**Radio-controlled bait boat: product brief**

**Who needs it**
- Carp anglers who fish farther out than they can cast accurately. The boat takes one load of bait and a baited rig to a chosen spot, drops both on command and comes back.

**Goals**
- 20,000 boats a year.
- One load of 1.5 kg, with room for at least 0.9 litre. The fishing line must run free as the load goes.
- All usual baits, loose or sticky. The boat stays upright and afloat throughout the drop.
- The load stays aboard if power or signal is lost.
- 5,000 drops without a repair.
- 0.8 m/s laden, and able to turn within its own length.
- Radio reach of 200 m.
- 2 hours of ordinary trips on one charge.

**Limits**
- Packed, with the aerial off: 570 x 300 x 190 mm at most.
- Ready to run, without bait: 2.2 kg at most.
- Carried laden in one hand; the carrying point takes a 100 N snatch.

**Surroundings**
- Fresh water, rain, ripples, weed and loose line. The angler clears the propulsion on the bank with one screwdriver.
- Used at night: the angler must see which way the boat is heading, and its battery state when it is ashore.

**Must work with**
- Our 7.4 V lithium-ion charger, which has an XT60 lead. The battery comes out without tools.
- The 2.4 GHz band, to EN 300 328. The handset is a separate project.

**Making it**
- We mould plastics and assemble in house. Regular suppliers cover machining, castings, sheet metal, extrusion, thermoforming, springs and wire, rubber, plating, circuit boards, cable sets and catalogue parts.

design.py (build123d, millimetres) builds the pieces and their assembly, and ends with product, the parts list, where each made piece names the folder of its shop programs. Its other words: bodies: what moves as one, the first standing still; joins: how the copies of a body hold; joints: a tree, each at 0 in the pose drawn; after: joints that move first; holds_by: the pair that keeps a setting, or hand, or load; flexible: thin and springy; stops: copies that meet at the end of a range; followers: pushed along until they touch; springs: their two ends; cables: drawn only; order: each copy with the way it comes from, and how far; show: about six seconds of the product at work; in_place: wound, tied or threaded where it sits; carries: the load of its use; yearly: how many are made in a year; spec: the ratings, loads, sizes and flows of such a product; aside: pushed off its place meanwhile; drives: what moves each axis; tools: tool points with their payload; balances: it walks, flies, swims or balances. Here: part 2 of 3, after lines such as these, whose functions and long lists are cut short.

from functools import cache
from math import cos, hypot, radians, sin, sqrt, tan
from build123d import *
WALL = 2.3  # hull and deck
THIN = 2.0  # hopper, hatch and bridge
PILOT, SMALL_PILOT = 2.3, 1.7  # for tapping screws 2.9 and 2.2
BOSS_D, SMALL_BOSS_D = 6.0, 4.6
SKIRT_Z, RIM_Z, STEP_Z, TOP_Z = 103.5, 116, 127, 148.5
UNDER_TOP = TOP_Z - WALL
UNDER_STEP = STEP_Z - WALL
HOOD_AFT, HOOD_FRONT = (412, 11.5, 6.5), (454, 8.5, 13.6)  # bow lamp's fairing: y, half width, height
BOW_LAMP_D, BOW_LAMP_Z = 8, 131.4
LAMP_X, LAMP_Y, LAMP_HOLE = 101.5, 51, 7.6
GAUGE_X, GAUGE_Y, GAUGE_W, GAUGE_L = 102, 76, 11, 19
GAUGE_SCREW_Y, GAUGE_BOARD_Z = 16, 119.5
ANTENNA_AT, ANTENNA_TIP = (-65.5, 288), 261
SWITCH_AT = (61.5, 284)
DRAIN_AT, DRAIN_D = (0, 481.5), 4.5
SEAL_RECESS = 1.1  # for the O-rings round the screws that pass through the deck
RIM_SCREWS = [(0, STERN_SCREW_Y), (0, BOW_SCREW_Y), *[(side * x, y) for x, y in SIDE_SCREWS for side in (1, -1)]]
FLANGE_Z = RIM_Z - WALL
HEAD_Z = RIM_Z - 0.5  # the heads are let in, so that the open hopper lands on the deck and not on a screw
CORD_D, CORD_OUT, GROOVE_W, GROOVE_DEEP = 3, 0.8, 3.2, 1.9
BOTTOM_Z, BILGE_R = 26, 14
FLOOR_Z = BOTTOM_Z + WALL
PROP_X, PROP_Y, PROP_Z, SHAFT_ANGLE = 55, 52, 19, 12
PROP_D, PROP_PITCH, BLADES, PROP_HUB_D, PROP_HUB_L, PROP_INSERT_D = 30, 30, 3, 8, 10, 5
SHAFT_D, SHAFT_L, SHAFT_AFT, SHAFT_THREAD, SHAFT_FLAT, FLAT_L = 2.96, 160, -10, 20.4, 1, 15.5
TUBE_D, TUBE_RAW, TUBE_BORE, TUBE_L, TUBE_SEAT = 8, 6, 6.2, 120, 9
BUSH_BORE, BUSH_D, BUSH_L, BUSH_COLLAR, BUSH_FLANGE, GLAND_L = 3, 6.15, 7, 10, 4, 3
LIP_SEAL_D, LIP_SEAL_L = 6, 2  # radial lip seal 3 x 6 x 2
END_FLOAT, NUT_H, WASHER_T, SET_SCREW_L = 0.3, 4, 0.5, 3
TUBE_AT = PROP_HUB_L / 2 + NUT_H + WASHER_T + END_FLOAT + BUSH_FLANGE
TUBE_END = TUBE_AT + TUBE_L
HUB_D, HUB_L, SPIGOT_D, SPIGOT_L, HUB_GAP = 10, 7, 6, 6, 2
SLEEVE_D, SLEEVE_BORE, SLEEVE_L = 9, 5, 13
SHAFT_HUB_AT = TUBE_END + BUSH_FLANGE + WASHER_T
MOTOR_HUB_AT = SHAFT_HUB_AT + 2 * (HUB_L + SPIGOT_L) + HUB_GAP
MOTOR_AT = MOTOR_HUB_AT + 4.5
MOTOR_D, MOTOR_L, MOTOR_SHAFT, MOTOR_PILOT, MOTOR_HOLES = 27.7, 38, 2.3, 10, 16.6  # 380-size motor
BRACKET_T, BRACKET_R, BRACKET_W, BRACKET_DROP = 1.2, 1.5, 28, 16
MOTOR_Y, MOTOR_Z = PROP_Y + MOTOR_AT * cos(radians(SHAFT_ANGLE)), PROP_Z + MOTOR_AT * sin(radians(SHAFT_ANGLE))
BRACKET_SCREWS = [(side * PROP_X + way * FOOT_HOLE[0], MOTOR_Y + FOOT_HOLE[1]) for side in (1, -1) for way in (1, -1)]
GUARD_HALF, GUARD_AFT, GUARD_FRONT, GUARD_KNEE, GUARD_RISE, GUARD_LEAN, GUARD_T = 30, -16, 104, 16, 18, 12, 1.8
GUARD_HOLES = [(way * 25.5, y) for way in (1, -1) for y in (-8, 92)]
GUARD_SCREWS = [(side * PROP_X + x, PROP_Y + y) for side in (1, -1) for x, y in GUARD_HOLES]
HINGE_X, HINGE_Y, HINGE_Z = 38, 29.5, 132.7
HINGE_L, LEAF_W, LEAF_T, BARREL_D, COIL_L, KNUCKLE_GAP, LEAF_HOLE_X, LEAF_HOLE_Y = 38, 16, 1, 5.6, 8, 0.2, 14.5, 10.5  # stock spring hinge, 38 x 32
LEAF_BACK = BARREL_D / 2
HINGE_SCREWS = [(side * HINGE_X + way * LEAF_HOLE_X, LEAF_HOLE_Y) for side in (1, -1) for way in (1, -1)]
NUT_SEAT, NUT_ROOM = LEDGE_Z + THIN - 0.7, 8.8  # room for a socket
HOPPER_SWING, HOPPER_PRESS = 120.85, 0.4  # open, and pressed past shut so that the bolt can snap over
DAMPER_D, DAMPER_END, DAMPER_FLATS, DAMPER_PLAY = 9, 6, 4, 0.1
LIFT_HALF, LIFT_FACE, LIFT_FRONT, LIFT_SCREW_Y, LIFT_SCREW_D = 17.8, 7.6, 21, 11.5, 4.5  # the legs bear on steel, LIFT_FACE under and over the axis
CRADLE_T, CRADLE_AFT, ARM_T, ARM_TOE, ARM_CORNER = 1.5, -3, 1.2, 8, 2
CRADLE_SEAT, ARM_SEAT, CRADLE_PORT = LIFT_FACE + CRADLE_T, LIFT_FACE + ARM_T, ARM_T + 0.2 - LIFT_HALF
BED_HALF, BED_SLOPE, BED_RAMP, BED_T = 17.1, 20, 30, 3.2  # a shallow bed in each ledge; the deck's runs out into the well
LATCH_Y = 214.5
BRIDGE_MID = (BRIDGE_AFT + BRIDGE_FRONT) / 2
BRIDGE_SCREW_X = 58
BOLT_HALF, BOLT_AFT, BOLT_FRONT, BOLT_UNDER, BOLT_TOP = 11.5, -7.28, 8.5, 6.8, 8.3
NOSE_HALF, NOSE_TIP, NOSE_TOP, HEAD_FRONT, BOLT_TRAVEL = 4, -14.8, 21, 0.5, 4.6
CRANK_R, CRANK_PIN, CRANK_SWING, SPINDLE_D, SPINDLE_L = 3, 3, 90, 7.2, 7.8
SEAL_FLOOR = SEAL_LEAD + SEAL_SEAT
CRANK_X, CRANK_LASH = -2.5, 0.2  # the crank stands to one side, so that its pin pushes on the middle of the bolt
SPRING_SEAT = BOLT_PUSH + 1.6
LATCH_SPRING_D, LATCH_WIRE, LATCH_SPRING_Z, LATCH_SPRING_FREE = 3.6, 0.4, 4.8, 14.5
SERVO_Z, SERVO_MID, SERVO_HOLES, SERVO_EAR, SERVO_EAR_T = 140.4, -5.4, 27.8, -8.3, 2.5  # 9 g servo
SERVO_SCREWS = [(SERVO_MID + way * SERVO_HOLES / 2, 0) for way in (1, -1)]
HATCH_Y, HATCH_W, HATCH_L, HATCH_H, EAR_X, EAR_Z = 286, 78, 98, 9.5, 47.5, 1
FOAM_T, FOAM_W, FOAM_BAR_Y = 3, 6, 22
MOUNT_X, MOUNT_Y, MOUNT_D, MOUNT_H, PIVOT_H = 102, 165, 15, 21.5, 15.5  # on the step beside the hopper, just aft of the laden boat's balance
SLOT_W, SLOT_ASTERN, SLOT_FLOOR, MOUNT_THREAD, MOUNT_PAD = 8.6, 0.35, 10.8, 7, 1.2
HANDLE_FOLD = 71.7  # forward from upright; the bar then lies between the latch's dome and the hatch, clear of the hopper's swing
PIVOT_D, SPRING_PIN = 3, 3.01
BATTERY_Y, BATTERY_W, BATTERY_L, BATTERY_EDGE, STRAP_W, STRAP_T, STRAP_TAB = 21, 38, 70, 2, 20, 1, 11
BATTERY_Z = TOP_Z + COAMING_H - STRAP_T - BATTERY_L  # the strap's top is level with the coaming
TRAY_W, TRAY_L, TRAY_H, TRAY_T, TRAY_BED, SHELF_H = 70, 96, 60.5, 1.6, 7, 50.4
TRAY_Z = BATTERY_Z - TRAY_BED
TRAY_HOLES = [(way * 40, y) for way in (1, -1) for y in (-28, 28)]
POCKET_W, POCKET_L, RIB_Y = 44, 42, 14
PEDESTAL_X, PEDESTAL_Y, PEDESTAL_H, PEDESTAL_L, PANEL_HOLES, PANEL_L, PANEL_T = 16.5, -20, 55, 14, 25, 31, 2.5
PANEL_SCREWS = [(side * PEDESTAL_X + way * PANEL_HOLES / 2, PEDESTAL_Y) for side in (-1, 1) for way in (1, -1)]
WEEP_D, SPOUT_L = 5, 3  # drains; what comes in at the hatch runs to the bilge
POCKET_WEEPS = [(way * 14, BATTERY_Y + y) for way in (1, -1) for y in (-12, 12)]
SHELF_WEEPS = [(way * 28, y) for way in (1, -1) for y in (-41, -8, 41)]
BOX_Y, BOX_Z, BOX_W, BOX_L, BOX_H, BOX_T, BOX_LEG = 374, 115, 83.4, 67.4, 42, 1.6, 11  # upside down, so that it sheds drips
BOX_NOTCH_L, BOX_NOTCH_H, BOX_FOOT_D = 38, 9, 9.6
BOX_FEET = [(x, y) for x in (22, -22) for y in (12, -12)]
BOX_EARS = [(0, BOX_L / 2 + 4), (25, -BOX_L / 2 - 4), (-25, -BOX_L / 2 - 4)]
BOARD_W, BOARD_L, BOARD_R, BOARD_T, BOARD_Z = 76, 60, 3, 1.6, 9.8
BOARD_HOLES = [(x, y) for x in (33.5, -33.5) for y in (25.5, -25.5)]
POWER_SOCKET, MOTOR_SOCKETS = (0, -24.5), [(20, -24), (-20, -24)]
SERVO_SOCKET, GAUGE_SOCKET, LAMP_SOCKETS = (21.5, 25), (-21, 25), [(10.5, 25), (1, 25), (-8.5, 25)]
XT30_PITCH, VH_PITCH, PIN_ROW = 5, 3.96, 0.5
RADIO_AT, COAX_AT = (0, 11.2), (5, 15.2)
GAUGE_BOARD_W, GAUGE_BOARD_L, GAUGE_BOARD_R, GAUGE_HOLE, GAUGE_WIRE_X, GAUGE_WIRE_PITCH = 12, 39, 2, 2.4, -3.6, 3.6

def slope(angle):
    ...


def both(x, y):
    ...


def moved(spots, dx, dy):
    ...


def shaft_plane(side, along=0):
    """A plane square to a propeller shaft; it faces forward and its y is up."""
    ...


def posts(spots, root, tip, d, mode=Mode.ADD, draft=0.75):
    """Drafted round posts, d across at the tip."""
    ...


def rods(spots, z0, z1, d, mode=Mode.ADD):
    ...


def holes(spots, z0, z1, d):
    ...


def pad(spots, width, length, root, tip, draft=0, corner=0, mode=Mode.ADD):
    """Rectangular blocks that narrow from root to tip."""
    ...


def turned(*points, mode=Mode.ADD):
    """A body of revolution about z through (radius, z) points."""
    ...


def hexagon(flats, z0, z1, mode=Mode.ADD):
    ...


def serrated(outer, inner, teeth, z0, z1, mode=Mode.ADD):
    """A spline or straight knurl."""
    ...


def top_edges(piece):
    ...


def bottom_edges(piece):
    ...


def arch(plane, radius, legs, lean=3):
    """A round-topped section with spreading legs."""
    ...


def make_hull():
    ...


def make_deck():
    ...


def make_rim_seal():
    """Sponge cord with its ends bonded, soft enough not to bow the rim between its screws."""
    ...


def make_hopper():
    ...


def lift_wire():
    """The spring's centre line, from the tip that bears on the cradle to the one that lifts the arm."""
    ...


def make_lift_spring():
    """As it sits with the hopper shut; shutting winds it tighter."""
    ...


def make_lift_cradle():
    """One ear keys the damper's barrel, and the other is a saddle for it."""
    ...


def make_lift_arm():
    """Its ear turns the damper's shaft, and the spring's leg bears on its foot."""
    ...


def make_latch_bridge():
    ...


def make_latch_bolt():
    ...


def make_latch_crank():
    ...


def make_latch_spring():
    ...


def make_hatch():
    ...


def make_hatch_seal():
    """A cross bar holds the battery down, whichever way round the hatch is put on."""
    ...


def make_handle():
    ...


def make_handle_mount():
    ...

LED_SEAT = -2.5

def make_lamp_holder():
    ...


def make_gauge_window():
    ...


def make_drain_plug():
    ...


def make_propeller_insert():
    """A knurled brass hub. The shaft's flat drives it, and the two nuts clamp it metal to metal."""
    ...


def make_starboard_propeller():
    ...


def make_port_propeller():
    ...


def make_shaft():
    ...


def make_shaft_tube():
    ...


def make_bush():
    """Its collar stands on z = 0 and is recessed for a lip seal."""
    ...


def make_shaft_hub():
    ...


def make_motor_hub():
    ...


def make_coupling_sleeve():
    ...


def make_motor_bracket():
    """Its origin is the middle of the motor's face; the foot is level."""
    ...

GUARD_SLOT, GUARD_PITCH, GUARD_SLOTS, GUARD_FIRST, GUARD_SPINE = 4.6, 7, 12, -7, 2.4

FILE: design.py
@cache
def guard_trough(inset=0):
    """A round-bottomed trough, which rises to the hull ahead of the propeller."""
    bottom, deep = inset - BOTTOM_Z, BOTTOM_Z - PROP_Z
    with BuildPart() as trough:
        extrude(arch(Plane((0, GUARD_AFT, -deep), (1, 0, 0), (0, 1, 0)), PROP_Z - inset, deep, GUARD_LEAN), amount=GUARD_FRONT - GUARD_AFT)
        with BuildSketch(Plane.YZ):
            Polygon((GUARD_AFT, bottom - 1), (GUARD_KNEE, bottom - 1), (GUARD_KNEE + (1 - bottom) / slope(GUARD_RISE), 0), (GUARD_AFT, 0), align=None)
        extrude(amount=GUARD_HALF, both=True, mode=Mode.INTERSECT)
    return trough.part


def guard_slots():
    long = PROP_Z + 1.5
    with BuildPart() as slots:
        spots = [(way * (GUARD_SPINE + long) / 2, GUARD_FIRST + k * GUARD_PITCH) for way in (1, -1) for k in range(GUARD_SLOTS)]
        pad(spots, long, GUARD_SLOT, 0, -BOTTOM_Z - 1, 0.75)
    return slots.part


@cache
def make_weed_guard():
    """Its origin is on the hull's bottom, over the propeller."""
    with BuildPart() as guard:
        pad([(0, (GUARD_AFT + GUARD_FRONT) / 2)], 2 * GUARD_HALF, GUARD_FRONT - GUARD_AFT, -THIN, 0, 0, 4)
        add(guard_trough())
        add(guard_trough(GUARD_T), mode=Mode.SUBTRACT)
        add(guard_slots(), mode=Mode.SUBTRACT)
        pad(both(5.5, GUARD_AFT + 3.2), 2.4, 5.4, GUARD_T + 0.3 - BOTTOM_Z, 6, 0.6)  # finger bars
        holes(GUARD_HOLES, -THIN, 0, 3.2)
    return guard.part


# Battery tray, board box and boards

INLET_W, INLET_L, INLET_H = 15.6, 16, 8.2


@cache
def tray_body(inset=0):
    """A shallow bin with a pedestal across it, and a deep pocket for the pack."""
    with BuildPart() as body:
        pad([(0, 0)], TRAY_W - 2 * inset, TRAY_L - 2 * inset, TRAY_H, SHELF_H + inset, 1, 4 - inset)
        fillet(bottom_edges(body), 2.2 - inset)
        pad([(0, PEDESTAL_Y)], 2 * TRAY_W, PEDESTAL_L - 2 * (TRAY_T - inset), SHELF_H, PEDESTAL_H - TRAY_T + inset, 1, mode=Mode.SUBTRACT)
        pad([(0, BATTERY_Y)], POCKET_W - 2 * inset, POCKET_L - 2 * inset, inset, SHELF_H + TRAY_T, -1, 6 - inset)
        fillet(bottom_edges(body), 2.2 - inset)
    return body.part


def tray_rim():
    with BuildSketch(Plane.XY.offset(TRAY_H)) as rim:
        RectangleRounded(TRAY_W + 1, TRAY_L + 1, 4.5)
        for x, y in TRAY_HOLES:
            SlotCenterPoint((x / 2, y), (x, y), 9)
    return rim.sketch


@cache
def make_battery_tray():
    with BuildPart() as tray:
        add(tray_body())
        extrude(tray_rim(), amount=-THIN)
        add(tray_body(TRAY_T), mode=Mode.SUBTRACT)
        # Two ribs hold the pack and its strap clear of the floor, whose drains end in drip spouts
        pad([(0, BATTERY_Y + way * RIB_Y) for way in (1, -1)], 18, 1.3, TRAY_T, TRAY_BED, 0.75)
        posts(POCKET_WEEPS, 0, -SPOUT_L, WEEP_D + 2.4)
        posts(POCKET_WEEPS, TRAY_T, -SPOUT_L, WEEP_D, Mode.SUBTRACT)
        holes(SHELF_WEEPS, SHELF_H, SHELF_H + TRAY_T, WEEP_D)
        # Windows and screw bosses for the socket and the fuse holder
        pad(both(PEDESTAL_X, PEDESTAL_Y), INLET_W + 0.4, INLET_H + 0.4, PEDESTAL_H - TRAY_T, PEDESTAL_H, mode=Mode.SUBTRACT)
        posts(PANEL_SCREWS, PEDESTAL_H - 1, PEDESTAL_H - 5, SMALL_BOSS_D)
        holes(PANEL_SCREWS, PEDESTAL_H - 5, PEDESTAL_H, SMALL_PILOT)
        holes(TRAY_HOLES, TRAY_H - THIN, TRAY_H, 3.2)
    return tray.part


@cache
def box_body(inset=0):
    with BuildPart() as body:
        pad([(0, 0)], BOX_W - 2 * inset, BOX_L - 2 * inset, BOX_H, inset, 1, 5 - inset)
        fillet(bottom_edges(body), 2.4 - inset)
    return body.part


def box_notches():
    """Cable notches in both side walls."""
    with BuildPart() as notches:
        pad([(0, 0)], BOX_W + 20, BOX_NOTCH_L, BOX_H, BOX_H - BOX_NOTCH_H, 5)
    return notches.part


def box_rim(z):
    with BuildSketch(Plane.XY.offset(z)) as rim:
        RectangleRounded(BOX_W + 1, BOX_L + 1, 5.5)
        for x, y in BOX_EARS:
            SlotCenterPoint((x, y / 2), (x, y), 8)
    return rim.sketch


@cache
def make_board_box():
    sole = -BOX_LEG
    with BuildPart() as box:
        add(box_body())
        extrude(box_rim(BOX_H), amount=-THIN)
        add(box_body(BOX_T), mode=Mode.SUBTRACT)
        add(box_notches(), mode=Mode.SUBTRACT)
        posts(BOX_EARS, BOX_H - 1, BOX_H - 9, BOSS_D - 0.4)
        holes(BOX_EARS, BOX_H - 9, BOX_H, PILOT)
        posts(BOARD_HOLES, 1, BOARD_Z, BOSS_D - 0.6)
        posts(BOARD_HOLES, BOARD_Z, 1.2, PILOT - 0.1, Mode.SUBTRACT, 0.6)
        posts(BOX_FEET, BOX_T / 2, sole, BOX_FOOT_D)
        posts(BOX_FEET, BOX_T, sole + THIN, BOX_FOOT_D - 2 * BOX_T, Mode.SUBTRACT)
        holes(BOX_FEET, sole, sole + THIN, 3.2)
    return box.part


@cache
def make_box_lid():
    with BuildPart() as lid:
        extrude(box_rim(0), amount=BOX_T)
        holes(BOX_EARS, 0, BOX_T, 3.2)
        pad([(0, way * (BOX_L / 2 - BOX_T - 0.9)) for way in (1, -1)], BOX_W - 16, 1.2, 0, -2.5, 3)
    return lid.part


def make_main_board():
    with BuildPart() as board:
        pad([(0, 0)], BOARD_W, BOARD_L, 0, BOARD_T, 0, BOARD_R)
        holes(BOARD_HOLES, 0, BOARD_T, 3.2)
        holes(moved(both(XT30_PITCH / 2, 0), *POWER_SOCKET), 0, BOARD_T, 1.8)
        holes([pin for spot in MOTOR_SOCKETS for pin in moved(both(VH_PITCH / 2, PIN_ROW), *spot)], 0, BOARD_T, 1.7)
    return board.part


def make_gauge_board():
    with BuildPart() as board:
        pad([(0, 0)], GAUGE_BOARD_W, GAUGE_BOARD_L, 0, BOARD_T, 0, GAUGE_BOARD_R)
        holes([(0, way * GAUGE_SCREW_Y) for way in (1, -1)], 0, BOARD_T, GAUGE_HOLE)
    return board.part


# Bought units


def make_motor_can():
    """380-size brushed motor; z runs from its face into the can."""
    with BuildPart() as can:
        rods([(0, 0)], 0, MOTOR_L, MOTOR_D)
        fillet(bottom_edges(can), 1.5)
        rods([(0, 0)], -2.5, MOTOR_L + 2.5, MOTOR_PILOT)
        holes([(0, 0)], 4.5, MOTOR_L - 4, MOTOR_D - 8)
        holes([(0, 0)], -2.5, MOTOR_L + 2.5, MOTOR_SHAFT + 0.04)
        holes(both(MOTOR_HOLES / 2, 0), 0, 4, 2.5)
        pad(both(10.5, 0), 0.6, 2.8, MOTOR_L, MOTOR_L + 5)
    return can.part


def make_motor_rotor():
    with BuildPart() as rotor:
        rods([(0, 0)], -13.8, MOTOR_L + 2.5, MOTOR_SHAFT - 0.02)
        rods([(0, 0)], 8, 27, MOTOR_D - 8.8)
        rods([(0, 0)], 4.6, MOTOR_L - 4.1, 6)
    return rotor.part


def make_servo_case():
    """9 g servo; z = 0 is the top of its gear tower."""
    with BuildPart() as case:
        pad([(SERVO_MID, 0)], 22.5, 12, -26.7, -4.2)
        pad([(SERVO_MID, 0)], 32.3, 12, SERVO_EAR - SERVO_EAR_T, SERVO_EAR)
        rods([(0, 0)], -4.2, 0, 11.6)
        rods([(-6, 0)], -4.2, 0, 5.5)
        holes(SERVO_SCREWS, -26.7, 0, 2.3)
        holes([(0, 0)], -4, 0, 5)
    return case.part


def make_servo_output():
    with BuildPart() as output:
        rods([(0, 0)], -4, 0.2, 4.9)
        serrated(4.8, 4.3, 20, 0.2, 3.2)
    return output.part


def make_battery():
    """Four 18650 cells and their protection board in a shrunk sleeve, standing on end."""
    with BuildPart() as pack:
        pad([(0, 0)], BATTERY_W, BATTERY_W, 0, BATTERY_L, 0, 9)
        fillet(top_edges(pack) + bottom_edges(pack), BATTERY_EDGE)
    return pack.part


def make_battery_strap():
    """It is closed round the pack, and its free end is the tab that lifts the pack out."""
    with BuildPart() as strap:
        with BuildSketch(Plane.XZ):
            with Locations((0, BATTERY_L / 2)):
                RectangleRounded(BATTERY_W + 2 * STRAP_T, BATTERY_L + 2 * STRAP_T, BATTERY_EDGE + STRAP_T)
                RectangleRounded(BATTERY_W, BATTERY_L, BATTERY_EDGE, mode=Mode.SUBTRACT)
            with Locations((0, BATTERY_L)):
                Rectangle(BATTERY_W / 2 + STRAP_TAB, STRAP_T, align=(Align.MIN, Align.MIN))
        extrude(amount=STRAP_W / 2, both=True)
    return strap.part


KNUCKLE_W = ((HINGE_L - COIL_L) / 2 - 2 * KNUCKLE_GAP) / 2


def hinge_half(knuckle_x):
    """A leaf that lies under the axis, with two knuckles and one leg of the spring."""
    relief = LEAF_BACK + 0.5
    with BuildPart() as half:
        pad([(0, (relief + LEAF_W) / 2)], HINGE_L, LEAF_W - relief, -LEAF_BACK, LEAF_T - LEAF_BACK, 0, 1)
        pad(both(knuckle_x, LEAF_W / 4), KNUCKLE_W, LEAF_W / 2, -LEAF_BACK, LEAF_T - LEAF_BACK)
        with Locations(*both(knuckle_x, 0)):
            Cylinder(BARREL_D / 2 - 0.01, KNUCKLE_W, rotation=(0, 90, 0))
        with Locations((COIL_L / 2 - 0.5, relief + 4, LEAF_T + 0.4 - LEAF_BACK)):
            Cylinder(0.45, 8, rotation=(90, 0, 0))
        holes(both(LEAF_HOLE_X, LEAF_HOLE_Y), -LEAF_BACK, 0, 3.2)
    return half.part


def make_hinge_leaf():
    """The spring hinge's fixed half, with the coil and the pin's riveted ends."""
    with BuildPart() as leaf:
        add(hinge_half((HINGE_L - KNUCKLE_W) / 2))
        Cylinder(BARREL_D / 2 - 0.1, COIL_L, rotation=(0, 90, 0))
        pad([(COIL_L / 2 - 0.5, LEAF_BACK)], 0.8, BARREL_D, LEAF_T - LEAF_BACK, LEAF_T + 0.7 - LEAF_BACK)
        with Locations(*both(HINGE_L / 2, 0)):
            Cylinder(BARREL_D / 2 - 0.5, 1.6, rotation=(0, 90, 0))
    return leaf.part


def make_hinge_flap():
    """The spring hinge's moving half."""
    return hinge_half((COIL_L + KNUCKLE_W) / 2 + KNUCKLE_GAP)


DAMPER_FROM, DAMPER_TO = CRADLE_PORT + 0.3, LIFT_HALF - CRADLE_T - DAMPER_PLAY


def spigot(root, tip):
    """An end of the damper, with two flats."""
    with BuildSketch(Plane.XY.offset(root)) as face:
        Circle(DAMPER_END / 2)
        Rectangle(DAMPER_FLATS, DAMPER_END + 1, mode=Mode.INTERSECT)
    extrude(face.sketch, amount=tip - root)


def make_damper_barrel():
    with BuildPart() as barrel:
        rods([(0, 0)], DAMPER_FROM, DAMPER_TO, DAMPER_D)
        chamfer(top_edges(barrel), 0.4)
        holes([(0, 0)], DAMPER_FROM, DAMPER_TO - 2, DAMPER_END + 0.05)
        spigot(DAMPER_TO, LIFT_HALF)
    return barrel.part


def make_damper_shaft():
    shoulder = ARM_T + DAMPER_PLAY - LIFT_HALF
    with BuildPart() as shaft:
        rods([(0, 0)], shoulder, DAMPER_TO - 2.1, DAMPER_END)
        spigot(shoulder, -LIFT_HALF)
    return shaft.part


def keyed(width, depth, z0, z1, mode=Mode.ADD):
    """A connector's body, with two corners cut off so that it fits one way only."""
    with BuildSketch(Plane.XY.offset(z0)) as face:
        Rectangle(width, depth)
        chamfer(face.vertices().group_by(Axis.X)[0], depth / 4)
    extrude(face.sketch, amount=z1 - z0, mode=mode)


def socket(width, depth, high, floor):
    with BuildPart() as shell:
        keyed(width, depth, 0, high)
        keyed(width - 1.4, depth - 1.4, floor, high, Mode.SUBTRACT)
    return shell.part


def plug(width, depth, high, floor, grip):
    with BuildPart() as body:
        keyed(width - 1.37, depth - 1.37, floor, high)
        keyed(width, depth, high, high + grip)
    return body.part


# Width, depth, height and floor of each socket, and the length of its plug's grip.
CONNECTORS = {"XT60": (INLET_W, INLET_H, INLET_L, 8, 8), "XT30": (10.2, 5.2, 10.7, 5, 6.5), "VH": (7.9, 8.5, 9.4, 3, 6), "XH2": (7.4, 5.8, 7, 2, 2.8), "XH3": (9.9, 5.8, 7, 2, 2.8), "XH4": (12.4, 5.8, 7, 2, 2.8),
              "Mini-Fit": (12, 12, 24, 14, 10)}


def panel_ears():
    """The flange of a panel socket or holder; the panel lies at z = 0."""
    pad([(0, 0)], PANEL_L, INLET_H, 0, PANEL_T, 0, 2)
    holes(both(PANEL_HOLES / 2, 0), 0, PANEL_T, 2.4)


def make_battery_socket():
    """XT60, for a panel."""
    with BuildPart() as inlet:
        panel_ears()
        keyed(INLET_W - 1.4, INLET_H - 1.4, 0, PANEL_T, Mode.SUBTRACT)
        with Locations((0, 0, PANEL_T - INLET_L)):
            add(socket(*CONNECTORS["XT60"][:4]))
    return inlet.part


def make_radio():
    """ESP32-C3-WROOM-02U, with its U.FL socket."""
    with BuildPart() as radio:
        pad([(0, 0)], 18, 14.3, 0, 0.8)
        pad([(-2.3, 0)], 11, 12.3, 0.8, 3.2)
        rods([(COAX_AT[0] - RADIO_AT[0], COAX_AT[1] - RADIO_AT[1])], 0.8, 2, 2)
    return radio.part


def make_coax_plug():
    with BuildPart() as cap:
        rods([(0, 0)], 0.9, 3.3, 3)
        holes([(0, 0)], 0.9, 2, 1.97)
    return cap.part


FUSE_W, FUSE_T, FUSE_H, FUSE_IN = 11, 3.8, 16, 7  # mini blade fuse


def make_fuse_holder():
    with BuildPart() as holder:
        panel_ears()
        pad([(0, 0)], INLET_W, INLET_H, PANEL_T - INLET_L, 0)
        pad([(0, 0)], FUSE_W, FUSE_T, PANEL_T - FUSE_IN, PANEL_T, mode=Mode.SUBTRACT)
    return holder.part


def make_fuse():
    with BuildPart() as fuse:
        pad([(0, 0)], FUSE_W, FUSE_T + 0.03, PANEL_T - FUSE_IN, PANEL_T - FUSE_IN + FUSE_H)
    return fuse.part


def make_switch():
    """Miniature toggle switch; z = 0 is the underside of the deck."""
    with BuildPart() as switch:
        pad([(0, 0)], 12.7, 13, -10, 0)
        pad([(0, -3), (0, 3)], 7, 0.8, -14, -10)
        rods([(0, 0)], 0, 7, 6)
        rods([(0, 0)], 7, 15.5, 2.8)
    return switch.part


def make_switch_boot():
    with BuildPart() as boot:
        hexagon(10, 0, 3.6)
        turned((0, 3.6), (4.4, 3.6), (4.2, 5.6), (2.7, 7.5), (2.3, 15), (0, 15))
        fillet(top_edges(boot), 1.8)
        holes([(0, 0)], 0, 4.8, 6)
        holes([(0, 0)], 4.8, 13.4, 2.9)
    return boot.part


SMA_D, SMA_NUT = 6.35, 1.8  # SMA, 1/4-36


def make_antenna_socket():
    with BuildPart() as sma:
        hexagon(8, -2, 0)
        rods([(0, 0)], 0, 11, SMA_D)
        rods([(0, 0)], -8, -2, 3)
    return sma.part


def make_antenna_nut():
    with BuildPart() as nut:
        hexagon(8, 0, SMA_NUT)
        holes([(0, 0)], 0, SMA_NUT, SMA_D)
    return nut.part


def make_antenna():
    high = ANTENNA_TIP - TOP_Z - SMA_NUT - 0.4
    with BuildPart() as antenna:
        turned((0, 0), (4.9, 0), (4.9, 17), (4.5, 17.3), (4.9, 17.6), (4.9, 52), (3.9, 72), (3.7, high), (0, high))
        fillet(top_edges(antenna), 2.5)
        holes([(0, 0)], 0, 11 - WALL - SMA_NUT - 0.4, SMA_D)
    return antenna.part


def make_stern_lamp():
    with BuildPart() as led:
        rods([(0, 0)], 1, 8.6, 5)
        fillet(top_edges(led), 2.4)
        rods([(0, 0)], 0, 1, 5.8)
        pad(both(1.25, 0), 0.5, 0.5, -4, 0)
    return led.part


def make_bow_lamp():
    with BuildPart() as led:
        rods([(0, 0)], 0, 12, BOW_LAMP_D)
        fillet(top_edges(led), BOW_LAMP_D / 2 - 0.1)
        pad(both(1.25, 0), 0.5, 0.5, -3, 0)
    return led.part


def make_cable_clip():
    """Self-adhesive; cables pass along y."""
    with BuildPart() as clip:
        pad([(0, 0)], 14, 12, 0, 1.2, 0, 1.5)
        pad([(0, 0)], 12, 5, 1.2, 8.4)
        pad([(0, 0)], 9.6, 5, 1.2, 7.2, mode=Mode.SUBTRACT)
        pad([(5.4, 0)], 1.3, 5, 1.2, 2, mode=Mode.SUBTRACT)
    return clip.part


# Standard parts


def shank(d, length):
    turned((0, 0), (d / 2, 0), (d / 2, 0.12 * d - length), (0.38 * d, -length), (0, -length))


def button_screw(d, length):
    """ISO 7380."""
    head, high = 1.9 * d, 0.55 * d
    with BuildPart() as screw:
        with BuildSketch(Plane.XZ):
            with BuildLine():
                Polyline((0.4 * d, high), (0, high), (0, 0), (head / 2, 0), (head / 2, 0.15 * high))
                RadiusArc((0.4 * d, high), (head / 2, 0.15 * high), d)
            make_face()
        revolve(axis=Axis.Z)
        shank(d, length)
        hexagon(0.5 * d + 0.5, 0.4 * high, high, Mode.SUBTRACT)
    return screw.part


def pan_screw(d, length, head, high, pointed=False):
    """ISO 7045, or a tapping screw."""
    with BuildPart() as screw:
        rods([(0, 0)], 0, high, head)
        fillet(top_edges(screw), 0.45 * high)
        if pointed:
            turned((0, 0), (d / 2, 0), (d / 2, 0.8 * d - length), (0.1 * d, -length), (0, -length))
        else:
            shank(d, length)
        pad([(0, 0)], 0.5 * head, 0.2 * d, high / 2, high, mode=Mode.SUBTRACT)
        pad([(0, 0)], 0.2 * d, 0.5 * head, high / 2, high, mode=Mode.SUBTRACT)
    return screw.part


def make_thumb_screw():
    with BuildPart() as screw:
        rods([(0, 0)], 0, 10, 7.8)
        chamfer(top_edges(screw), 0.6)
        serrated(8.6, 7.9, 24, 2, 9.2)
        shank(4, 8)
    return screw.part


def make_set_screw():
    with BuildPart() as screw:
        shank(3, SET_SCREW_L)
        hexagon(1.5, -1.2, 0, Mode.SUBTRACT)
    return screw.part


def lock_nut(d=3, flats=5.5, body=2.4, high=NUT_H):
    """ISO 10511."""
    with BuildPart() as nut:
        hexagon(flats, 0, body)
        turned((0, body), (0.47 * flats, body), (0.4 * flats, high), (0, high))
        holes([(0, 0)], 0, high, d)
    return nut.part


def ring(bore, outside, z0, z1):
    """A washer, insert or hollow pin."""
    with BuildPart() as piece:
        rods([(0, 0)], z0, z1, outside)
        holes([(0, 0)], z0, z1, bore)
    return piece.part


def make_shaft_seal():
    """A radial lip seal, pressed into its bush; the lip lies on the shaft and faces +z."""
    r, lip = LIP_SEAL_D / 2 + 0.02, SHAFT_D / 2 - 0.04
    with BuildPart() as seal:
        turned((lip + 0.3, 0), (r, 0), (r, LIP_SEAL_L), (r - 0.6, LIP_SEAL_L), (r - 0.6, 0.6), (lip + 0.6, 0.6), (lip + 0.4, 1.6), (lip, 1.6), (lip, 1.2))
    return seal.part


def o_ring(bore, cord):
    with BuildPart() as seal:
        Torus((bore + cord) / 2, cord / 2)
    return seal.part


# Places

SIDES = (-1, 1)  # port, starboard
SHAFT_WAY = shaft_plane(1).z_dir
FLIP = Rot(0, 180, 0)
HINGE = Pos(0, HINGE_Y, HINGE_Z)
LATCH = Pos(0, LATCH_Y, TOP_Z)
CRANK = LATCH * Pos(CRANK_X, 0, 0)
SERVO = Pos(CRANK_X, LATCH_Y, SERVO_Z)
AT_REST = Rot(0, 0, -CRANK_SWING / 2)
DAMPER = HINGE * Rot(0, 90, 0)
HANDLE = Pos(0, MOUNT_Y, STEP_Z + PIVOT_H) * Rot(-HANDLE_FOLD, 0, 0)

LIFT_SCREW = HINGE * Pos(0, LIFT_SCREW_Y, 0)
TRAY = Pos(0, HATCH_Y, TRAY_Z)
BATTERY = Pos(0, HATCH_Y + BATTERY_Y, BATTERY_Z)
INLET, FUSE = (TRAY * Pos(side * PEDESTAL_X, PEDESTAL_Y, PEDESTAL_H) for side in SIDES)
HARNESS_W, _, HARNESS_L, _, HARNESS_GRIP = CONNECTORS["Mini-Fit"]
HARNESS = Location(Plane((0, HATCH_Y + BATTERY_Y + 4, TRAY_Z - HARNESS_W / 2), (1, 0, 0), (0, -1, 0)))
BOX = Pos(0, BOX_Y, BOX_Z) * FLIP
BOARD_TOP = BOARD_Z + BOARD_T
BOW_LAMP_Y = HOOD_FRONT[0] - WALL - 1
LAMP_Z = STEP_Z + LED_SEAT - 1


def at(spots, z, dy=0):
    return [Pos(x, y + dy, z) for x, y in spots]


def on_shafts(along):
    return [Location(shaft_plane(side, along)) for side in SIDES]


def in_box(spots, z):
    return [BOX * place for place in at(spots, z)]


def on_board(spots):
    return in_box(spots, BOARD_TOP)


def set_screw_in(bore):
    return Location(Plane((0, bore / 2 + SET_SCREW_L, HUB_L / 2), z_dir=(0, 1, 0)))


HULL_CLIP, DECK_CLIPS = (PROP_X, 310), [(LAMP_X, 140), (LAMP_X, 225)]

if __name__ == "__main__":
    rim_screw, rim_insert = button_screw(4, 8), ring(4, 5, -6, 0)
    tapper, small_tapper = pan_screw(2.9, 9.5, 5.5, 2.4, True), pan_screw(2.2, 6.5, 4.2, 1.8, True)
    washer, set_screw, bush = ring(3.2, 7, 0, WASHER_T), make_set_screw(), make_bush()
    clip, nut = make_cable_clip(), lock_nut()
    sockets = {kind: socket(*sizes[:4]) for kind, sizes in CONNECTORS.items()}
    plugs = {kind: plug(*sizes) for kind, sizes in CONNECTORS.items()}

    def copies(piece, places, turn=Location()):
        return [place * turn * piece for place in places]

    assembly = Compound(children=[
        Location() * make_hull(),  # Hull-1
        Location() * make_deck(),  # Deck-1
        Pos(0, 0, FLANGE_Z - GROOVE_DEEP / 2) * make_rim_seal(),  # Rim seal-1
        *copies(rim_insert, at(RIM_SCREWS, FLANGE_Z)),  # Rim insert
        *copies(rim_screw, at(RIM_SCREWS, HEAD_Z)),  # Rim screw
        Pos(*DRAIN_AT, RIM_Z) * make_drain_plug(),  # Drain plug-1

        *copies(make_shaft_tube(), on_shafts(TUBE_AT)),  # Shaft tube
        *copies(bush, on_shafts(TUBE_AT), FLIP),  # Bush
        *copies(bush, on_shafts(TUBE_END)),  # Bush
        *copies(make_shaft_seal(), on_shafts(TUBE_AT - BUSH_FLANGE + GLAND_L) + on_shafts(TUBE_END + BUSH_FLANGE - GLAND_L + LIP_SEAL_L), FLIP),  # Shaft seal
        *copies(make_shaft(), on_shafts(SHAFT_AFT)),  # Shaft
        *copies(washer, on_shafts(PROP_HUB_L / 2 + NUT_H)),  # Thrust washer
        *copies(washer, on_shafts(SHAFT_HUB_AT - WASHER_T)),  # Thrust washer
        *copies(nut, on_shafts(PROP_HUB_L / 2 + NUT_H), FLIP),  # Thrust nut
        on_shafts(0)[0] * make_port_propeller(),  # Port propeller-1
        on_shafts(0)[1] * make_starboard_propeller(),  # Starboard propeller-1
        *copies(make_propeller_insert(), on_shafts(0)),  # Propeller insert
        *copies(nut, on_shafts(-PROP_HUB_L / 2), FLIP),  # Propeller nut
        *copies(make_shaft_hub(), on_shafts(SHAFT_HUB_AT)),  # Shaft hub
        *copies(make_motor_hub(), on_shafts(MOTOR_HUB_AT), FLIP),  # Motor hub
        *copies(make_coupling_sleeve(), on_shafts((SHAFT_HUB_AT + MOTOR_HUB_AT - SLEEVE_L) / 2)),  # Coupling sleeve
        *copies(set_screw, on_shafts(SHAFT_HUB_AT), set_screw_in(SHAFT_D)),  # Set screw
        *copies(set_screw, on_shafts(MOTOR_HUB_AT), FLIP * set_screw_in(MOTOR_SHAFT - 0.02)),  # Set screw
        *copies(make_motor_can(), on_shafts(MOTOR_AT)),  # Motor can
        *copies(make_motor_rotor(), on_shafts(MOTOR_AT)),  # Motor rotor
        *copies(make_motor_bracket(), at(both(-PROP_X, MOTOR_Y), MOTOR_Z)),  # Motor bracket
        *copies(pan_screw(2.5, 4, 5, 2.1), [p * Pos(way * MOTOR_HOLES / 2, 0) for p in on_shafts(MOTOR_AT - BRACKET_T) for way in (1, -1)], FLIP),  # Motor screw
        *copies(tapper, at(BRACKET_SCREWS, MOTOR_Z - BRACKET_DROP + BRACKET_T)),  # Bracket screw
        *copies(make_weed_guard(), at(both(-PROP_X, PROP_Y), BOTTOM_Z)),  # Weed guard
        *copies(tapper, at(GUARD_SCREWS, BOTTOM_Z - THIN), FLIP),  # Guard screw

        TRAY * make_battery_tray(),  # Battery tray-1
        *copies(tapper, at(TRAY_HOLES, TRAY_Z + TRAY_H - THIN, HATCH_Y), FLIP),  # Tray screw
        BATTERY * make_battery(),  # Battery-1
        BATTERY * make_battery_strap(),  # Battery strap-1
        INLET * make_battery_socket(),  # Battery socket-1
        INLET * Pos(0, 0, PANEL_T - INLET_L) * plugs["XT60"],  # Battery plug-1
        FUSE * make_fuse_holder(),  # Fuse holder-1
        FUSE * make_fuse(),  # Fuse-1
        *copies(small_tapper, at(PANEL_SCREWS, TRAY_Z + PEDESTAL_H + PANEL_T, HATCH_Y)),  # Panel screw
        HARNESS * sockets["Mini-Fit"],  # Harness socket-1
        HARNESS * plugs["Mini-Fit"],  # Harness plug-1
        BOX * make_board_box(),  # Board box-1
        *copies(tapper, in_box(BOX_FEET, THIN - BOX_LEG)),  # Box screw
        BOX * Pos(0, 0, BOARD_Z) * make_main_board(),  # Main board-1
        *copies(tapper, on_board(BOARD_HOLES)),  # Board screw
        *copies(make_radio(), on_board([RADIO_AT])),  # Radio module
        *copies(make_coax_plug(), on_board([COAX_AT])),  # Coax plug
        *copies(sockets["XT30"], on_board([POWER_SOCKET])),  # Power socket
        *copies(plugs["XT30"], on_board([POWER_SOCKET])),  # Power plug
        *copies(sockets["VH"], on_board(MOTOR_SOCKETS)),  # Motor socket
        *copies(plugs["VH"], on_board(MOTOR_SOCKETS)),  # Motor plug
        *copies(sockets["XH3"], on_board([SERVO_SOCKET])),  # Servo socket
        *copies(plugs["XH3"], on_board([SERVO_SOCKET])),  # Servo plug
        *copies(sockets["XH2"], on_board(LAMP_SOCKETS)),  # Lamp socket
        *copies(plugs["XH2"], on_board(LAMP_SOCKETS)),  # Lamp plug
        *copies(sockets["XH4"], on_board([GAUGE_SOCKET])),  # Gauge socket
        *copies(plugs["XH4"], on_board([GAUGE_SOCKET])),  # Gauge plug
        BOX * Pos(0, 0, BOX_H) * make_box_lid(),  # Box lid-1
        *copies(tapper, in_box(BOX_EARS, BOX_H + BOX_T)),  # Lid screw
        *copies(clip, at(both(*HULL_CLIP), FLOOR_Z)),  # Cable clip
        *copies(clip, at([spot for x, y in DECK_CLIPS for spot in both(x, y)], UNDER_STEP), FLIP),  # Cable clip

        HINGE * make_hopper(),  # Hopper-1
        *copies(make_hinge_leaf(), at(both(-HINGE_X, HINGE_Y), HINGE_Z)),  # Hinge leaf
        *copies(make_hinge_flap(), at(both(-HINGE_X, HINGE_Y), HINGE_Z), FLIP),  # Hinge flap
        HINGE * make_lift_cradle(),  # Lift cradle-1
        HINGE * make_lift_arm(),  # Lift arm-1
        HINGE * make_lift_spring(),  # Lift spring-1
        DAMPER * make_damper_barrel(),  # Damper barrel-1
        DAMPER * Rot(0, 0, 90) * make_damper_shaft(),  # Damper shaft-1
        LIFT_SCREW * Pos(0, 0, -CRADLE_SEAT) * rim_insert,  # Lift insert-1
        LIFT_SCREW * Pos(0, 0, -LIFT_FACE) * rim_screw,  # Lift screw-1
        LIFT_SCREW * Pos(0, 0, LIFT_FACE) * FLIP * button_screw(4, 12),  # Lift bolt-1
        LIFT_SCREW * Pos(0, 0, ARM_SEAT + BED_T) * ring(4.3, 9, 0, 0.8),  # Lift washer-1
        LIFT_SCREW * Pos(0, 0, ARM_SEAT + BED_T + 0.8) * lock_nut(4, 7, 3.2, 5),  # Lift nut-1
        *copies(ring(3, 4, -6, 0), at(HINGE_SCREWS, HINGE_Z - LEAF_BACK, HINGE_Y)),  # Hinge insert
        *copies(button_screw(3, 6), at(HINGE_SCREWS, HINGE_Z - LEAF_BACK + LEAF_T, HINGE_Y)),  # Hinge screw
        *copies(button_screw(3, 10), at(HINGE_SCREWS, HINGE_Z + LEAF_BACK - LEAF_T, HINGE_Y), FLIP),  # Hopper screw
        *copies(nut, at(HINGE_SCREWS, HINGE_Z + NUT_SEAT, HINGE_Y)),  # Hopper nut

        LATCH * make_latch_bridge(),  # Latch bridge-1
        LATCH * make_latch_bolt(),  # Latch bolt-1
        LATCH * Pos(0, SPRING_SEAT, LATCH_SPRING_Z) * Rot(-90, 0, 0) * make_latch_spring(),  # Latch spring-1
        CRANK * AT_REST * make_latch_crank(),  # Latch crank-1
        CRANK * Pos(0, 0, 0.9 - SEAL_FLOOR) * o_ring(7, 1.5),  # Crank seal-1
        SERVO * make_servo_case(),  # Servo case-1
        SERVO * AT_REST * make_servo_output(),  # Servo output-1
        *copies(pan_screw(2.2, 9.5, 4.2, 1.8, True), at(moved(SERVO_SCREWS, CRANK_X, LATCH_Y), SERVO_Z + SERVO_EAR - SERVO_EAR_T), FLIP),  # Servo screw
        *copies(o_ring(3, 1.5), at(both(BRIDGE_SCREW_X, BRIDGE_MID), TOP_Z - SEAL_RECESS / 2, LATCH_Y)),  # Bridge seal
        *copies(washer, at(both(BRIDGE_SCREW_X, BRIDGE_MID), UNDER_TOP - WASHER_T, LATCH_Y)),  # Bridge washer
        *copies(tapper, at(both(BRIDGE_SCREW_X, BRIDGE_MID), UNDER_TOP - WASHER_T, LATCH_Y), FLIP),  # Bridge screw

        Pos(0, HATCH_Y, TOP_Z) * make_hatch(),  # Hatch-1
        Pos(0, HATCH_Y, TOP_Z + HATCH_H - THIN - FOAM_T) * make_hatch_seal(),  # Hatch seal-1
        *copies(rim_insert, at(both(EAR_X, HATCH_Y), TOP_Z + EAR_Z)),  # Hatch insert
        *copies(make_thumb_screw(), at(both(EAR_X, HATCH_Y), TOP_Z + EAR_Z + 2.4)),  # Thumb screw
        *copies(make_handle_mount(), at(both(-MOUNT_X, MOUNT_Y), STEP_Z)),  # Handle mount
        *copies(o_ring(4, 1.5), at(both(-MOUNT_X, MOUNT_Y), STEP_Z - SEAL_RECESS / 2)),  # Mount seal
        *copies(ring(4.3, 9, 0, 0.8), at(both(-MOUNT_X, MOUNT_Y), UNDER_STEP - MOUNT_PAD - 0.8)),  # Mount washer
        *copies(pan_screw(4, 10, 8, 3.1), at(both(-MOUNT_X, MOUNT_Y), UNDER_STEP - MOUNT_PAD - 0.8), FLIP),  # Mount screw
        HANDLE * make_handle(),  # Handle-1
        *copies(ring(2.5, SPRING_PIN, -7, 7), at(both(-MOUNT_X, MOUNT_Y), STEP_Z + PIVOT_H), Rot(0, 90, 0)),  # Handle pin

        Pos(*ANTENNA_AT, UNDER_TOP) * make_antenna_socket(),  # Antenna socket-1
        Pos(*ANTENNA_AT, TOP_Z) * make_antenna_nut(),  # Antenna nut-1
        Pos(*ANTENNA_AT, TOP_Z + SMA_NUT + 0.4) * make_antenna(),  # Antenna-1
        Pos(*SWITCH_AT, UNDER_TOP) * make_switch(),  # Switch-1
        Pos(*SWITCH_AT, TOP_Z) * make_switch_boot(),  # Switch boot-1
        *copies(make_lamp_holder(), at(both(-LAMP_X, LAMP_Y), STEP_Z)),  # Lamp holder
        *copies(make_stern_lamp(), at(both(-LAMP_X, LAMP_Y), LAMP_Z)),  # Stern lamp
        Pos(0, BOW_LAMP_Y, BOW_LAMP_Z) * Rot(-90, 0, 0) * make_bow_lamp(),  # Bow lamp-1
        Pos(GAUGE_X, GAUGE_Y, UNDER_STEP) * make_gauge_window(),  # Gauge window-1
        Pos(GAUGE_X, GAUGE_Y, GAUGE_BOARD_Z - BOARD_T) * make_gauge_board(),  # Gauge board-1
        *copies(small_tapper, at([(GAUGE_X, way * GAUGE_SCREW_Y) for way in (1, -1)], GAUGE_BOARD_Z - BOARD_T, GAUGE_Y), FLIP),  # Gauge screw
    ])


def some(name, *numbers):
    return [f"{name}-{n}" for n in numbers]


def every(name, count):
    return some(name, *range(1, count + 1))


def made(name, material, finish, **more):
    return {name: {"folder": name.lower().replace(" ", "_"), "material": material, "finish": finish, **more}}


def thread(male, d, pitch, start, end):
    return {"male": male, "d": d, "pitch": pitch, "from": list(start), "to": list(end)}


def unit(name, material, finish, grams, *threads):
    return {"bought": name, "material": material, "finish": finish, "grams": grams, **({"threads": list(threads)} if threads else {})}


def standard(name, finish="stainless steel"):
    return {"bought": name, "finish": finish}


def put(pieces, way, travel):
    return {"put": [pieces] if isinstance(pieces, str) else pieces, "from": list(way), "travel": travel}


def group(name, first, *steps):
    return {"group": name, "steps": [{"put": [first] if isinstance(first, str) else first}, *steps]}


def lead(d, colour, *corners):
    """A cable along straight runs, with its corners rounded to a little over three diameters."""
    corners = [Vector(c) for c in corners]
    ways = [(b - a).normalized() for a, b in zip(corners, corners[1:])]
    points = [(corners[0], ways[0])]
    for corner, before, after in zip(corners[1:], ways, ways[1:]):
        reach = 3.25 * d * slope(before.get_angle(after) / 2) + 0.3
        points += [(corner - before * reach, before), (corner + after * reach, after)]
    points.append((corners[-1], ways[-1]))
    return {"d": d, "finish": f"{colour} plastic", "through": [["frame", [round(v, 2) for v in p], [round(v, 3) for v in way]] for p, way in points]}


UP, DOWN, AHEAD, ASTERN = (0, 0, 1), (0, 0, -1), (0, 1, 0), (0, -1, 0)
SHAFT_UP = shaft_plane(1).y_dir
NOTCH_Z = BOX_Z - BOX_H + BOX_NOTCH_H / 2
PANEL_Y, INNER_X, OUTER_X = INLET.position.Y, PEDESTAL_X - 3.6, PEDESTAL_X + 3.6
PLUG_TOP, PANEL_PINS = INLET.position.Z + PANEL_T + CONNECTORS["XT60"][4], INLET.position.Z + PANEL_T - INLET_L
SWITCH_PINS, UNDER_SHELF = UNDER_TOP - 14, PANEL_PINS - 10
HARNESS_PITCH = 4.2


def from_plug(spot, kind, dx, side, notch_y, out, dz=0):
    """Down from a plug on the main board, and out through the box's notch on that side."""
    tip = (BOX * Pos(*spot, BOARD_TOP + CONNECTORS[kind][2] + CONNECTORS[kind][4])).position + Vector(dx, 0, 0)
    return tip, (tip.X, tip.Y, NOTCH_Z + dz), *((side * x, BOX_Y + notch_y, NOTCH_Z + dz) for x in (36, out))


def harness_pin(side, way, along):
    return (HARNESS * Pos(0, 0, along)).position + Vector(side, 0, way) * HARNESS_PITCH / 2


def bridge_lead(side, way, colour):
    """From a motor bridge to the harness socket under the tray."""
    pin, out = harness_pin(side, way, 0), 52 + 1.2 * way
    turn = pin.Y + 16 - 1.2 * way
    return lead(1.8, colour, *from_plug(MOTOR_SOCKETS[side > 0], "VH", -side * way * 2, side, -15 + 1.2 * way, out, 2.5), (side * out, turn, pin.Z), (pin.X, turn, pin.Z), pin)


def motor_lead(side, way, colour):
    """From the harness plug to a motor, with a bight that lets the deck be lifted 150."""
    pin, tag = harness_pin(side, way, HARNESS_L + HARNESS_GRIP), shaft_plane(side, MOTOR_AT + MOTOR_L + 5).origin + Vector(side * way * 10.5, 0, 0)
    x, floor, drop, bight = side * (HULL_CLIP[0] + 1.5 * way), FLOOR_Z + 4.2, pin.Y - 46 - 1.2 * way, 50 - 1.2 * way
    return lead(1.8, colour, pin, (pin.X, drop, pin.Z), (pin.X, drop, bight), (side * 14, 336 + 1.2 * way, bight), (x, 336 + 1.2 * way, floor), (x, 292, floor), tag + SHAFT_WAY * 14, tag)


def deck_lead(d, colour, start, side, dx, end):
    """From the box, up and aft through the clips under the deck's step, to a fitting that it enters from below."""
    x, z = side * LAMP_X + dx, UNDER_STEP - 4.2
    dip = [(x, MOUNT_Y + along, z - drop) for along, drop in ((19, 0), (11, 4), (-11, 4), (-19, 0))]  # under the handle mount's screw
    return lead(d, colour, *start, (side * 80 + dx, 330, 108), (x, 268, z), *dip, (x, 125, z), (x, end[1] + 24, end[2] - 11), (*end[:2], end[2] - 11), end)


def drive_line(k):
    """The turning pieces of drive 1 (port) or 2 (starboard)."""
    return [("Port", "Starboard")[k - 1] + " propeller-1", *some("Thrust washer", k, k + 2), *some("Set screw", k, k + 2),
            *(f"{name}-{k}" for name in ("Shaft", "Propeller insert", "Propeller nut", "Thrust nut", "Shaft hub", "Motor hub", "Coupling sleeve", "Motor rotor"))]


def drive_steps(k):
    propeller = drive_line(k)[0]
    return [
        group(f"tube {k}", f"Shaft tube-{k}", put(f"Bush-{k + 2}", SHAFT_WAY, 10), put(f"Shaft seal-{k + 2}", SHAFT_WAY, 5)),
        {"put": [f"@tube {k}"], "path": [list(SHAFT_WAY * (TUBE_L + 10)), [0, 0, 80]]},
        group(f"bush {k}", f"Bush-{k}", put(f"Shaft seal-{k}", -SHAFT_WAY, 5)),
        put(f"@bush {k}", -SHAFT_WAY, 70),
        put(f"Shaft-{k}", -SHAFT_WAY, SHAFT_L + 30),
        put(f"Thrust washer-{k + 2}", SHAFT_WAY, 20),
        put(f"Shaft hub-{k}", SHAFT_WAY, 20),
        put(f"Set screw-{k}", SHAFT_UP, 10),
        put(f"Coupling sleeve-{k}", SHAFT_WAY, 10),
        group(f"motor {k}", [f"Motor can-{k}", f"Motor rotor-{k}"], put(f"Motor bracket-{k}", -SHAFT_WAY, 20), put(some("Motor screw", 2 * k - 1, 2 * k), -SHAFT_WAY, 15),
              put(f"Motor hub-{k}", -SHAFT_WAY, 15), put(f"Set screw-{k + 2}", SHAFT_UP, 10)),
        {"put": [f"@motor {k}"], "path": [list(SHAFT_WAY * 10), [0, 0, 90]]},
        put(f"Thrust washer-{k}", -SHAFT_WAY, 55),
        put(f"Thrust nut-{k}", -SHAFT_WAY, 55),
        group(f"propeller {k}", f"Propeller insert-{k}", put(propeller, -SHAFT_WAY, 12)),
        put(f"@propeller {k}", -SHAFT_WAY, 55),
        put(f"Propeller nut-{k}", -SHAFT_WAY, 55),
    ]


MOTOR = "brushed motor RS-380 7.4 V 8000 rpm, 5.7 A stalled, with suppression capacitors"
SERVO_UNIT = "servo SG90 5 V 0.18 N m"
SPRING_HINGE = "stainless spring hinge 38 x 32, opening, 0.1 N m"
DAMPER_UNIT = "sealed rotary vane damper 9 x 36, stainless, 130 deg, 0.06 N m s, 1.5 N m at most"
HOPPER = ["Hopper-1", *every("Hinge flap", 2), *every("Hopper screw", 4), *every("Hopper nut", 4), "Lift arm-1", "Damper shaft-1", "Lift bolt-1", "Lift washer-1", "Lift nut-1"]
BOLT_DRAWN = {"Latch bolt-1": [0, BOLT_TRAVEL - 0.2, 0]}
LEG_TIPS = [list(HINGE.position + lift_wire() @ end) for end in (0, 1)]
DECK_INSERTS = [*every("Hatch insert", 2), *every("Hinge insert", 4), "Lift insert-1"]
BOARD_PLUGS = {"Power": ("XT30 15 A", 1), "Motor": ("JST VH 2-way 10 A", 2), "Servo": ("JST XH 3-way 3 A", 1), "Lamp": ("JST XH 2-way 3 A", 3), "Gauge": ("JST XH 4-way 3 A", 1)}
SOCKETS = [copy for name, (_, count) in BOARD_PLUGS.items() for copy in every(f"{name} socket", count)]
PLUGS = [copy.replace("socket", "plug") for copy in SOCKETS]
BLACK = "#25272e plastic"
SET_SCREW_THREAD = [thread(False, 3, 0.5, (0, HUB_D / 2, HUB_L / 2), (0, 1.5, HUB_L / 2))]

product = {
    "name": "Radio-controlled bait boat",
    "yearly": 20000,
    "pieces": {
        **made("Hull", "ABS", BLACK),
        **made("Deck", "ABS", BLACK),
        **made("Hopper", "ABS", BLACK),
        **made("Lift spring", "stainless spring steel 301", "blackened steel"),
        **made("Lift cradle", "stainless steel 304", "blackened steel"),
        **made("Lift arm", "stainless steel 304", "blackened steel"),
        **made("Hatch", "ABS", BLACK),
        **made("Hatch seal", "foam", "black foam"),
        **made("Latch bridge", "ABS", BLACK),
        **made("Latch bolt", "acetal (POM)", BLACK),
        **made("Latch crank", "acetal (POM)", "white plastic"),
        **made("Latch spring", "stainless steel 304", "stainless steel"),
        **made("Handle", "stainless steel 304", "polished stainless steel"),
        **made("Handle mount", "brass C360", "chrome", threads=[thread(False, 4, 0.7, (0, 0, 0), (0, 0, MOUNT_THREAD))]),
        **made("Lamp holder", "ABS", BLACK),
        **made("Gauge window", "PC", "clear"),
        **made("Drain plug", "rubber EPDM", "black rubber"),
        **made("Port propeller", "PA6-GF30", "black plastic"),
        **made("Starboard propeller", "PA6-GF30", "black plastic"),
        **made("Propeller insert", "brass C360", "brass"),
        **made("Shaft", "stainless steel 316", "stainless steel", threads=[thread(True, 3, 0.5, (0, 0, 0), (0, 0, SHAFT_THREAD))]),
        **made("Shaft tube", "brass C360", "brass"),
        **made("Bush", "phosphor bronze", "bronze"),
        **made("Shaft hub", "brass C360", "brass", threads=SET_SCREW_THREAD),
        **made("Motor hub", "brass C360", "brass", threads=SET_SCREW_THREAD),
        **made("Coupling sleeve", "silicone", "red rubber"),
        **made("Motor bracket", "stainless steel 304", "stainless steel"),
        **made("Weed guard", "ABS", BLACK),
        **made("Battery tray", "ABS", BLACK),
        **made("Board box", "ABS", BLACK),
        **made("Box lid", "ABS", BLACK),
        **made("Main board", "FR4", "green"),
        **made("Gauge board", "FR4", "green"),
        "Motor can": unit(MOTOR, "steel", "zinc steel", 48, *(thread(False, 2.5, 0.45, (x, y, 0), (x, y, 4)) for x, y in both(MOTOR_HOLES / 2, 0))),
        "Motor rotor": unit(MOTOR, "steel", "steel", 24),
        "Servo case": unit(SERVO_UNIT, "ABS", "blue plastic", 8.5),
        "Servo output": unit(SERVO_UNIT, "acetal (POM)", "white plastic", 0.5),
        "Hinge leaf": unit(SPRING_HINGE, "stainless steel 304", "stainless steel", 7),
        "Hinge flap": unit(SPRING_HINGE, "stainless steel 304", "stainless steel", 5),
        "Damper barrel": unit(DAMPER_UNIT, "stainless steel 304", "stainless steel", 8),
        "Damper shaft": unit(DAMPER_UNIT, "stainless steel 304", "stainless steel", 4),
        "Battery": unit("lithium-ion battery pack 2S2P 18650 7.4 V 5200 mAh, with protection board and thermistor", "PVC", "blue plastic", 200),
        "Battery strap": {**unit("hook-and-loop strap 20 x 280", "fabric", "black fabric", 3), "flexible": True},
        "Battery socket": unit("XT60 30 A panel socket", "PA6", "yellow plastic", 4.5),
        "Battery plug": unit("XT60 30 A plug", "PA6", "yellow plastic", 3.5),
        "Fuse holder": unit("panel holder for a mini blade fuse, 20 A", "PA6", "black plastic", 5),
        "Fuse": unit("mini blade fuse 7.5 A 32 V", "PA6", "brown plastic", 0.6),
        **{f"Harness {part}": unit(f"Mini-Fit 4-way 9 A {part}", "PA6", "white plastic", 2.5) for part in ("socket", "plug")},
        "Switch": unit("miniature toggle switch, two poles in parallel, 12 A 12 V DC", "PA6", "blue plastic", 6, thread(True, 6, 0.75, (0, 0, 0), (0, 0, 7))),
        "Switch boot": unit("sealing boot with M6 x 0.75 nut, for a toggle switch", "silicone", "black rubber", 1, thread(False, 6, 0.75, (0, 0, 0), (0, 0, 4.8))),
        "Antenna": unit("rod antenna 2.4 GHz 3 dBi, SMA", "ABS", "black plastic", 9, thread(False, SMA_D, 0.706, (0, 0, 0), (0, 0, 6.5))),
        "Antenna socket": unit("SMA bulkhead socket with sealing ring and U.FL lead", "brass", "gold", 3, thread(True, SMA_D, 0.706, (0, 0, 0), (0, 0, 11))),
        "Antenna nut": unit("thin nut 1/4-36", "brass", "black nickel", 0.4, thread(False, SMA_D, 0.706, (0, 0, 0), (0, 0, SMA_NUT))),
        "Radio module": unit("2.4 GHz radio controller module ESP32-C3-WROOM-02U 3.3 V", "steel", "tin", 1.5),
        "Coax plug": unit("U.FL plug", "brass", "gold", 0.1),
        **{f"{name} {part}": unit(f"{kind} {part}", "PA6", "yellow plastic" if name == "Power" else "white plastic", 1) for name, (kind, _) in BOARD_PLUGS.items() for part in ("socket", "plug")},
        "Stern lamp": standard("LED 5", "#b9ccff plastic"),
        "Bow lamp": unit("LED 8 mm white 20 mA, flangeless", "acrylic", "white plastic", 0.7),
        "Cable clip": unit("self-adhesive cable clip 14 x 12", "ABS", "white plastic", 0.4),
        "Rim seal": unit("closed-cell EPDM sponge cord 3 mm, soft, ends bonded", "foam", "black foam", 3),
        **{f"{name} seal": standard(f"ORING {bore}x1.5", "black rubber") for name, bore in (("Bridge", 3), ("Mount", 4), ("Crank", 7))},
        "Shaft seal": unit("radial lip seal 3x6x2 NBR", "rubber NBR", "black rubber", 0.1),
        "Thumb screw": unit("knurled thumb screw M4x8", "stainless steel 304", "stainless steel", 4.5, thread(True, 4, 0.7, (0, 0, 0), (0, 0, -8))),
        "Handle pin": unit("light spring pin ISO 13337 3x14", "stainless steel 304", "stainless steel", 0.2),
        "Rim screw": standard("ISO7380 M4x8"),
        "Lift screw": {**standard("ISO7380 M4x8", "blackened steel"), "material": "stainless steel 304"},
        "Lift bolt": standard("ISO7380 M4x12"),
        "Lift washer": standard("ISO7089 M4"),
        "Lift nut": standard("ISO10511 M4"),
        "Hinge screw": standard("ISO7380 M3x6"),
        "Hopper screw": standard("ISO7380 M3x10"),
        **{f"{name} nut": standard("ISO10511 M3") for name in ("Hopper", "Propeller", "Thrust")},
        # Motor, mount and set screws go in with thread locker.
        "Motor screw": standard("ISO7045 M2.5x4"),
        "Mount screw": standard("ISO7045 M4x10"),
        "Set screw": standard("ISO4026 M3x3"),
        **{f"{name} screw": standard("TAPPING 2.9x9.5") for name in ("Bracket", "Guard", "Tray", "Box", "Board", "Lid", "Bridge")},
        "Servo screw": standard("TAPPING 2.2x9.5"),
        **{f"{name} screw": standard("TAPPING 2.2x6.5") for name in ("Gauge", "Panel")},
        **{f"{name} insert": standard(f"INSERT {size}", "brass") for name, size in (("Rim", "M4x6"), ("Hatch", "M4x6"), ("Lift", "M4x6"), ("Hinge", "M3x6"))},
        **{f"{name} washer": standard(f"NYLON {size}", "white plastic") for name, size in (("Thrust", "M3"), ("Bridge", "M3"), ("Mount", "M4"))},
    },
    "bodies": {
        "frame": ["Hull-1", "Deck-1"],
        "port drive": drive_line(1),
        "starboard drive": drive_line(2),
        "hopper": HOPPER,
        "crank": ["Latch crank-1", "Servo output-1"],
        "bolt": ["Latch bolt-1", "Latch spring-1"],
        "handle": ["Handle-1"],
    },
    "joins": [
        *[[insert, "Hull-1", "press"] for insert in every("Rim insert", len(RIM_SCREWS))],
        *[[insert, "Deck-1", "press"] for insert in DECK_INSERTS],
        # Epoxy fills the hull's channel round each tube; the bushes are bonded into its reamed ends, and it is packed with grease between its two seals.
        *[[piece, "Hull-1", "glue"] for piece in every("Shaft tube", 2) + some("Cable clip", 1, 2)],
        *[[piece, "Deck-1", "glue"] for piece in every("Lamp holder", 2) + some("Cable clip", 3, 4, 5, 6) + ["Bow lamp-1", "Gauge window-1"]],
        *[join for k in (1, 2) for join in (
            [f"Bush-{k}", f"Shaft tube-{k}", "glue"], [f"Bush-{k + 2}", f"Shaft tube-{k}", "glue"],
            [f"Shaft seal-{k}", f"Bush-{k}", "press"], [f"Shaft seal-{k + 2}", f"Bush-{k + 2}", "press"], [drive_line(k)[0], f"Propeller insert-{k}", "overmould"],
            [f"Coupling sleeve-{k}", f"Shaft hub-{k}", "press"], [f"Coupling sleeve-{k}", f"Motor hub-{k}", "press"],
            [f"Stern lamp-{k}", f"Lamp holder-{k}", "glue"], [f"Handle pin-{k}", f"Handle mount-{k}", "press"])],
        *[[part, "Main board-1", "solder"] for part in SOCKETS + ["Radio module-1"]],
        # Plugs and fuse hold by their sprung contacts and catches, and pull out by hand
        *[[a, b, "press"] for a, b in zip(PLUGS + ["Battery plug-1", "Harness plug-1", "Fuse-1", "Coax plug-1"], SOCKETS + ["Battery socket-1", "Harness socket-1", "Fuse holder-1", "Radio module-1"])],
        ["Harness socket-1", "Battery tray-1", "glue"],
        # The strap closes on itself by hook and loop
        ["Battery strap-1", "Battery-1", "tie"],
        ["Hatch seal-1", "Hatch-1", "glue"],
        ["Drain plug-1", "Deck-1", "press"],
        ["Latch crank-1", "Servo output-1", "press"],
    ],
    "joints": [
        *[{"name": f"{name} propeller", "type": "hinge", "on": "frame", "moves": f"{name} drive", "at": list(shaft_plane(side, TUBE_AT + TUBE_L / 2).origin), "axis": list(SHAFT_WAY)}
          for name, side in zip(("port", "starboard"), SIDES)],
        {"name": "latch servo", "type": "hinge", "on": "frame", "moves": "crank", "at": list(CRANK.position), "axis": UP, "range": [0, CRANK_SWING]},
        {"name": "latch", "type": "slide", "on": "frame", "moves": "bolt", "at": [0, LATCH_Y, TOP_Z + BOLT_UNDER], "axis": AHEAD, "range": [0, BOLT_TRAVEL]},
        {"name": "hopper", "type": "hinge", "on": "frame", "moves": "hopper", "at": [0, HINGE_Y, HINGE_Z], "axis": [1, 0, 0], "range": [-HOPPER_PRESS, HOPPER_SWING],
         "after": {"latch servo": CRANK_SWING}, "holds_by": ["Latch bolt-1", "Hopper-1"]},
        {"name": "handle", "type": "hinge", "on": "frame", "moves": "handle", "at": list(HANDLE.position), "axis": [1, 0, 0], "range": [0, HANDLE_FOLD + 4], "holds_by": ["Handle pin-1", "Handle-1"]},
    ],
    # The latch spring holds the bolt aft, over the hopper's rim; the crank's pin only draws it forward.
    "followers": [{"joint": "latch", "between": ["Latch bolt-1", "Latch crank-1"], "toward": -1}],

    "stops": [
        {"joint": "hopper", "at": HOPPER_SWING, "between": ["Hopper-1", "Deck-1"]},
        {"joint": "hopper", "at": -HOPPER_PRESS, "between": ["Hopper-1", "Deck-1"]},
        {"joint": "latch", "at": 0, "between": ["Latch bolt-1", "Latch bridge-1"]},
        {"joint": "latch", "at": BOLT_TRAVEL, "between": ["Latch bolt-1", "Latch bridge-1"]},
    ],
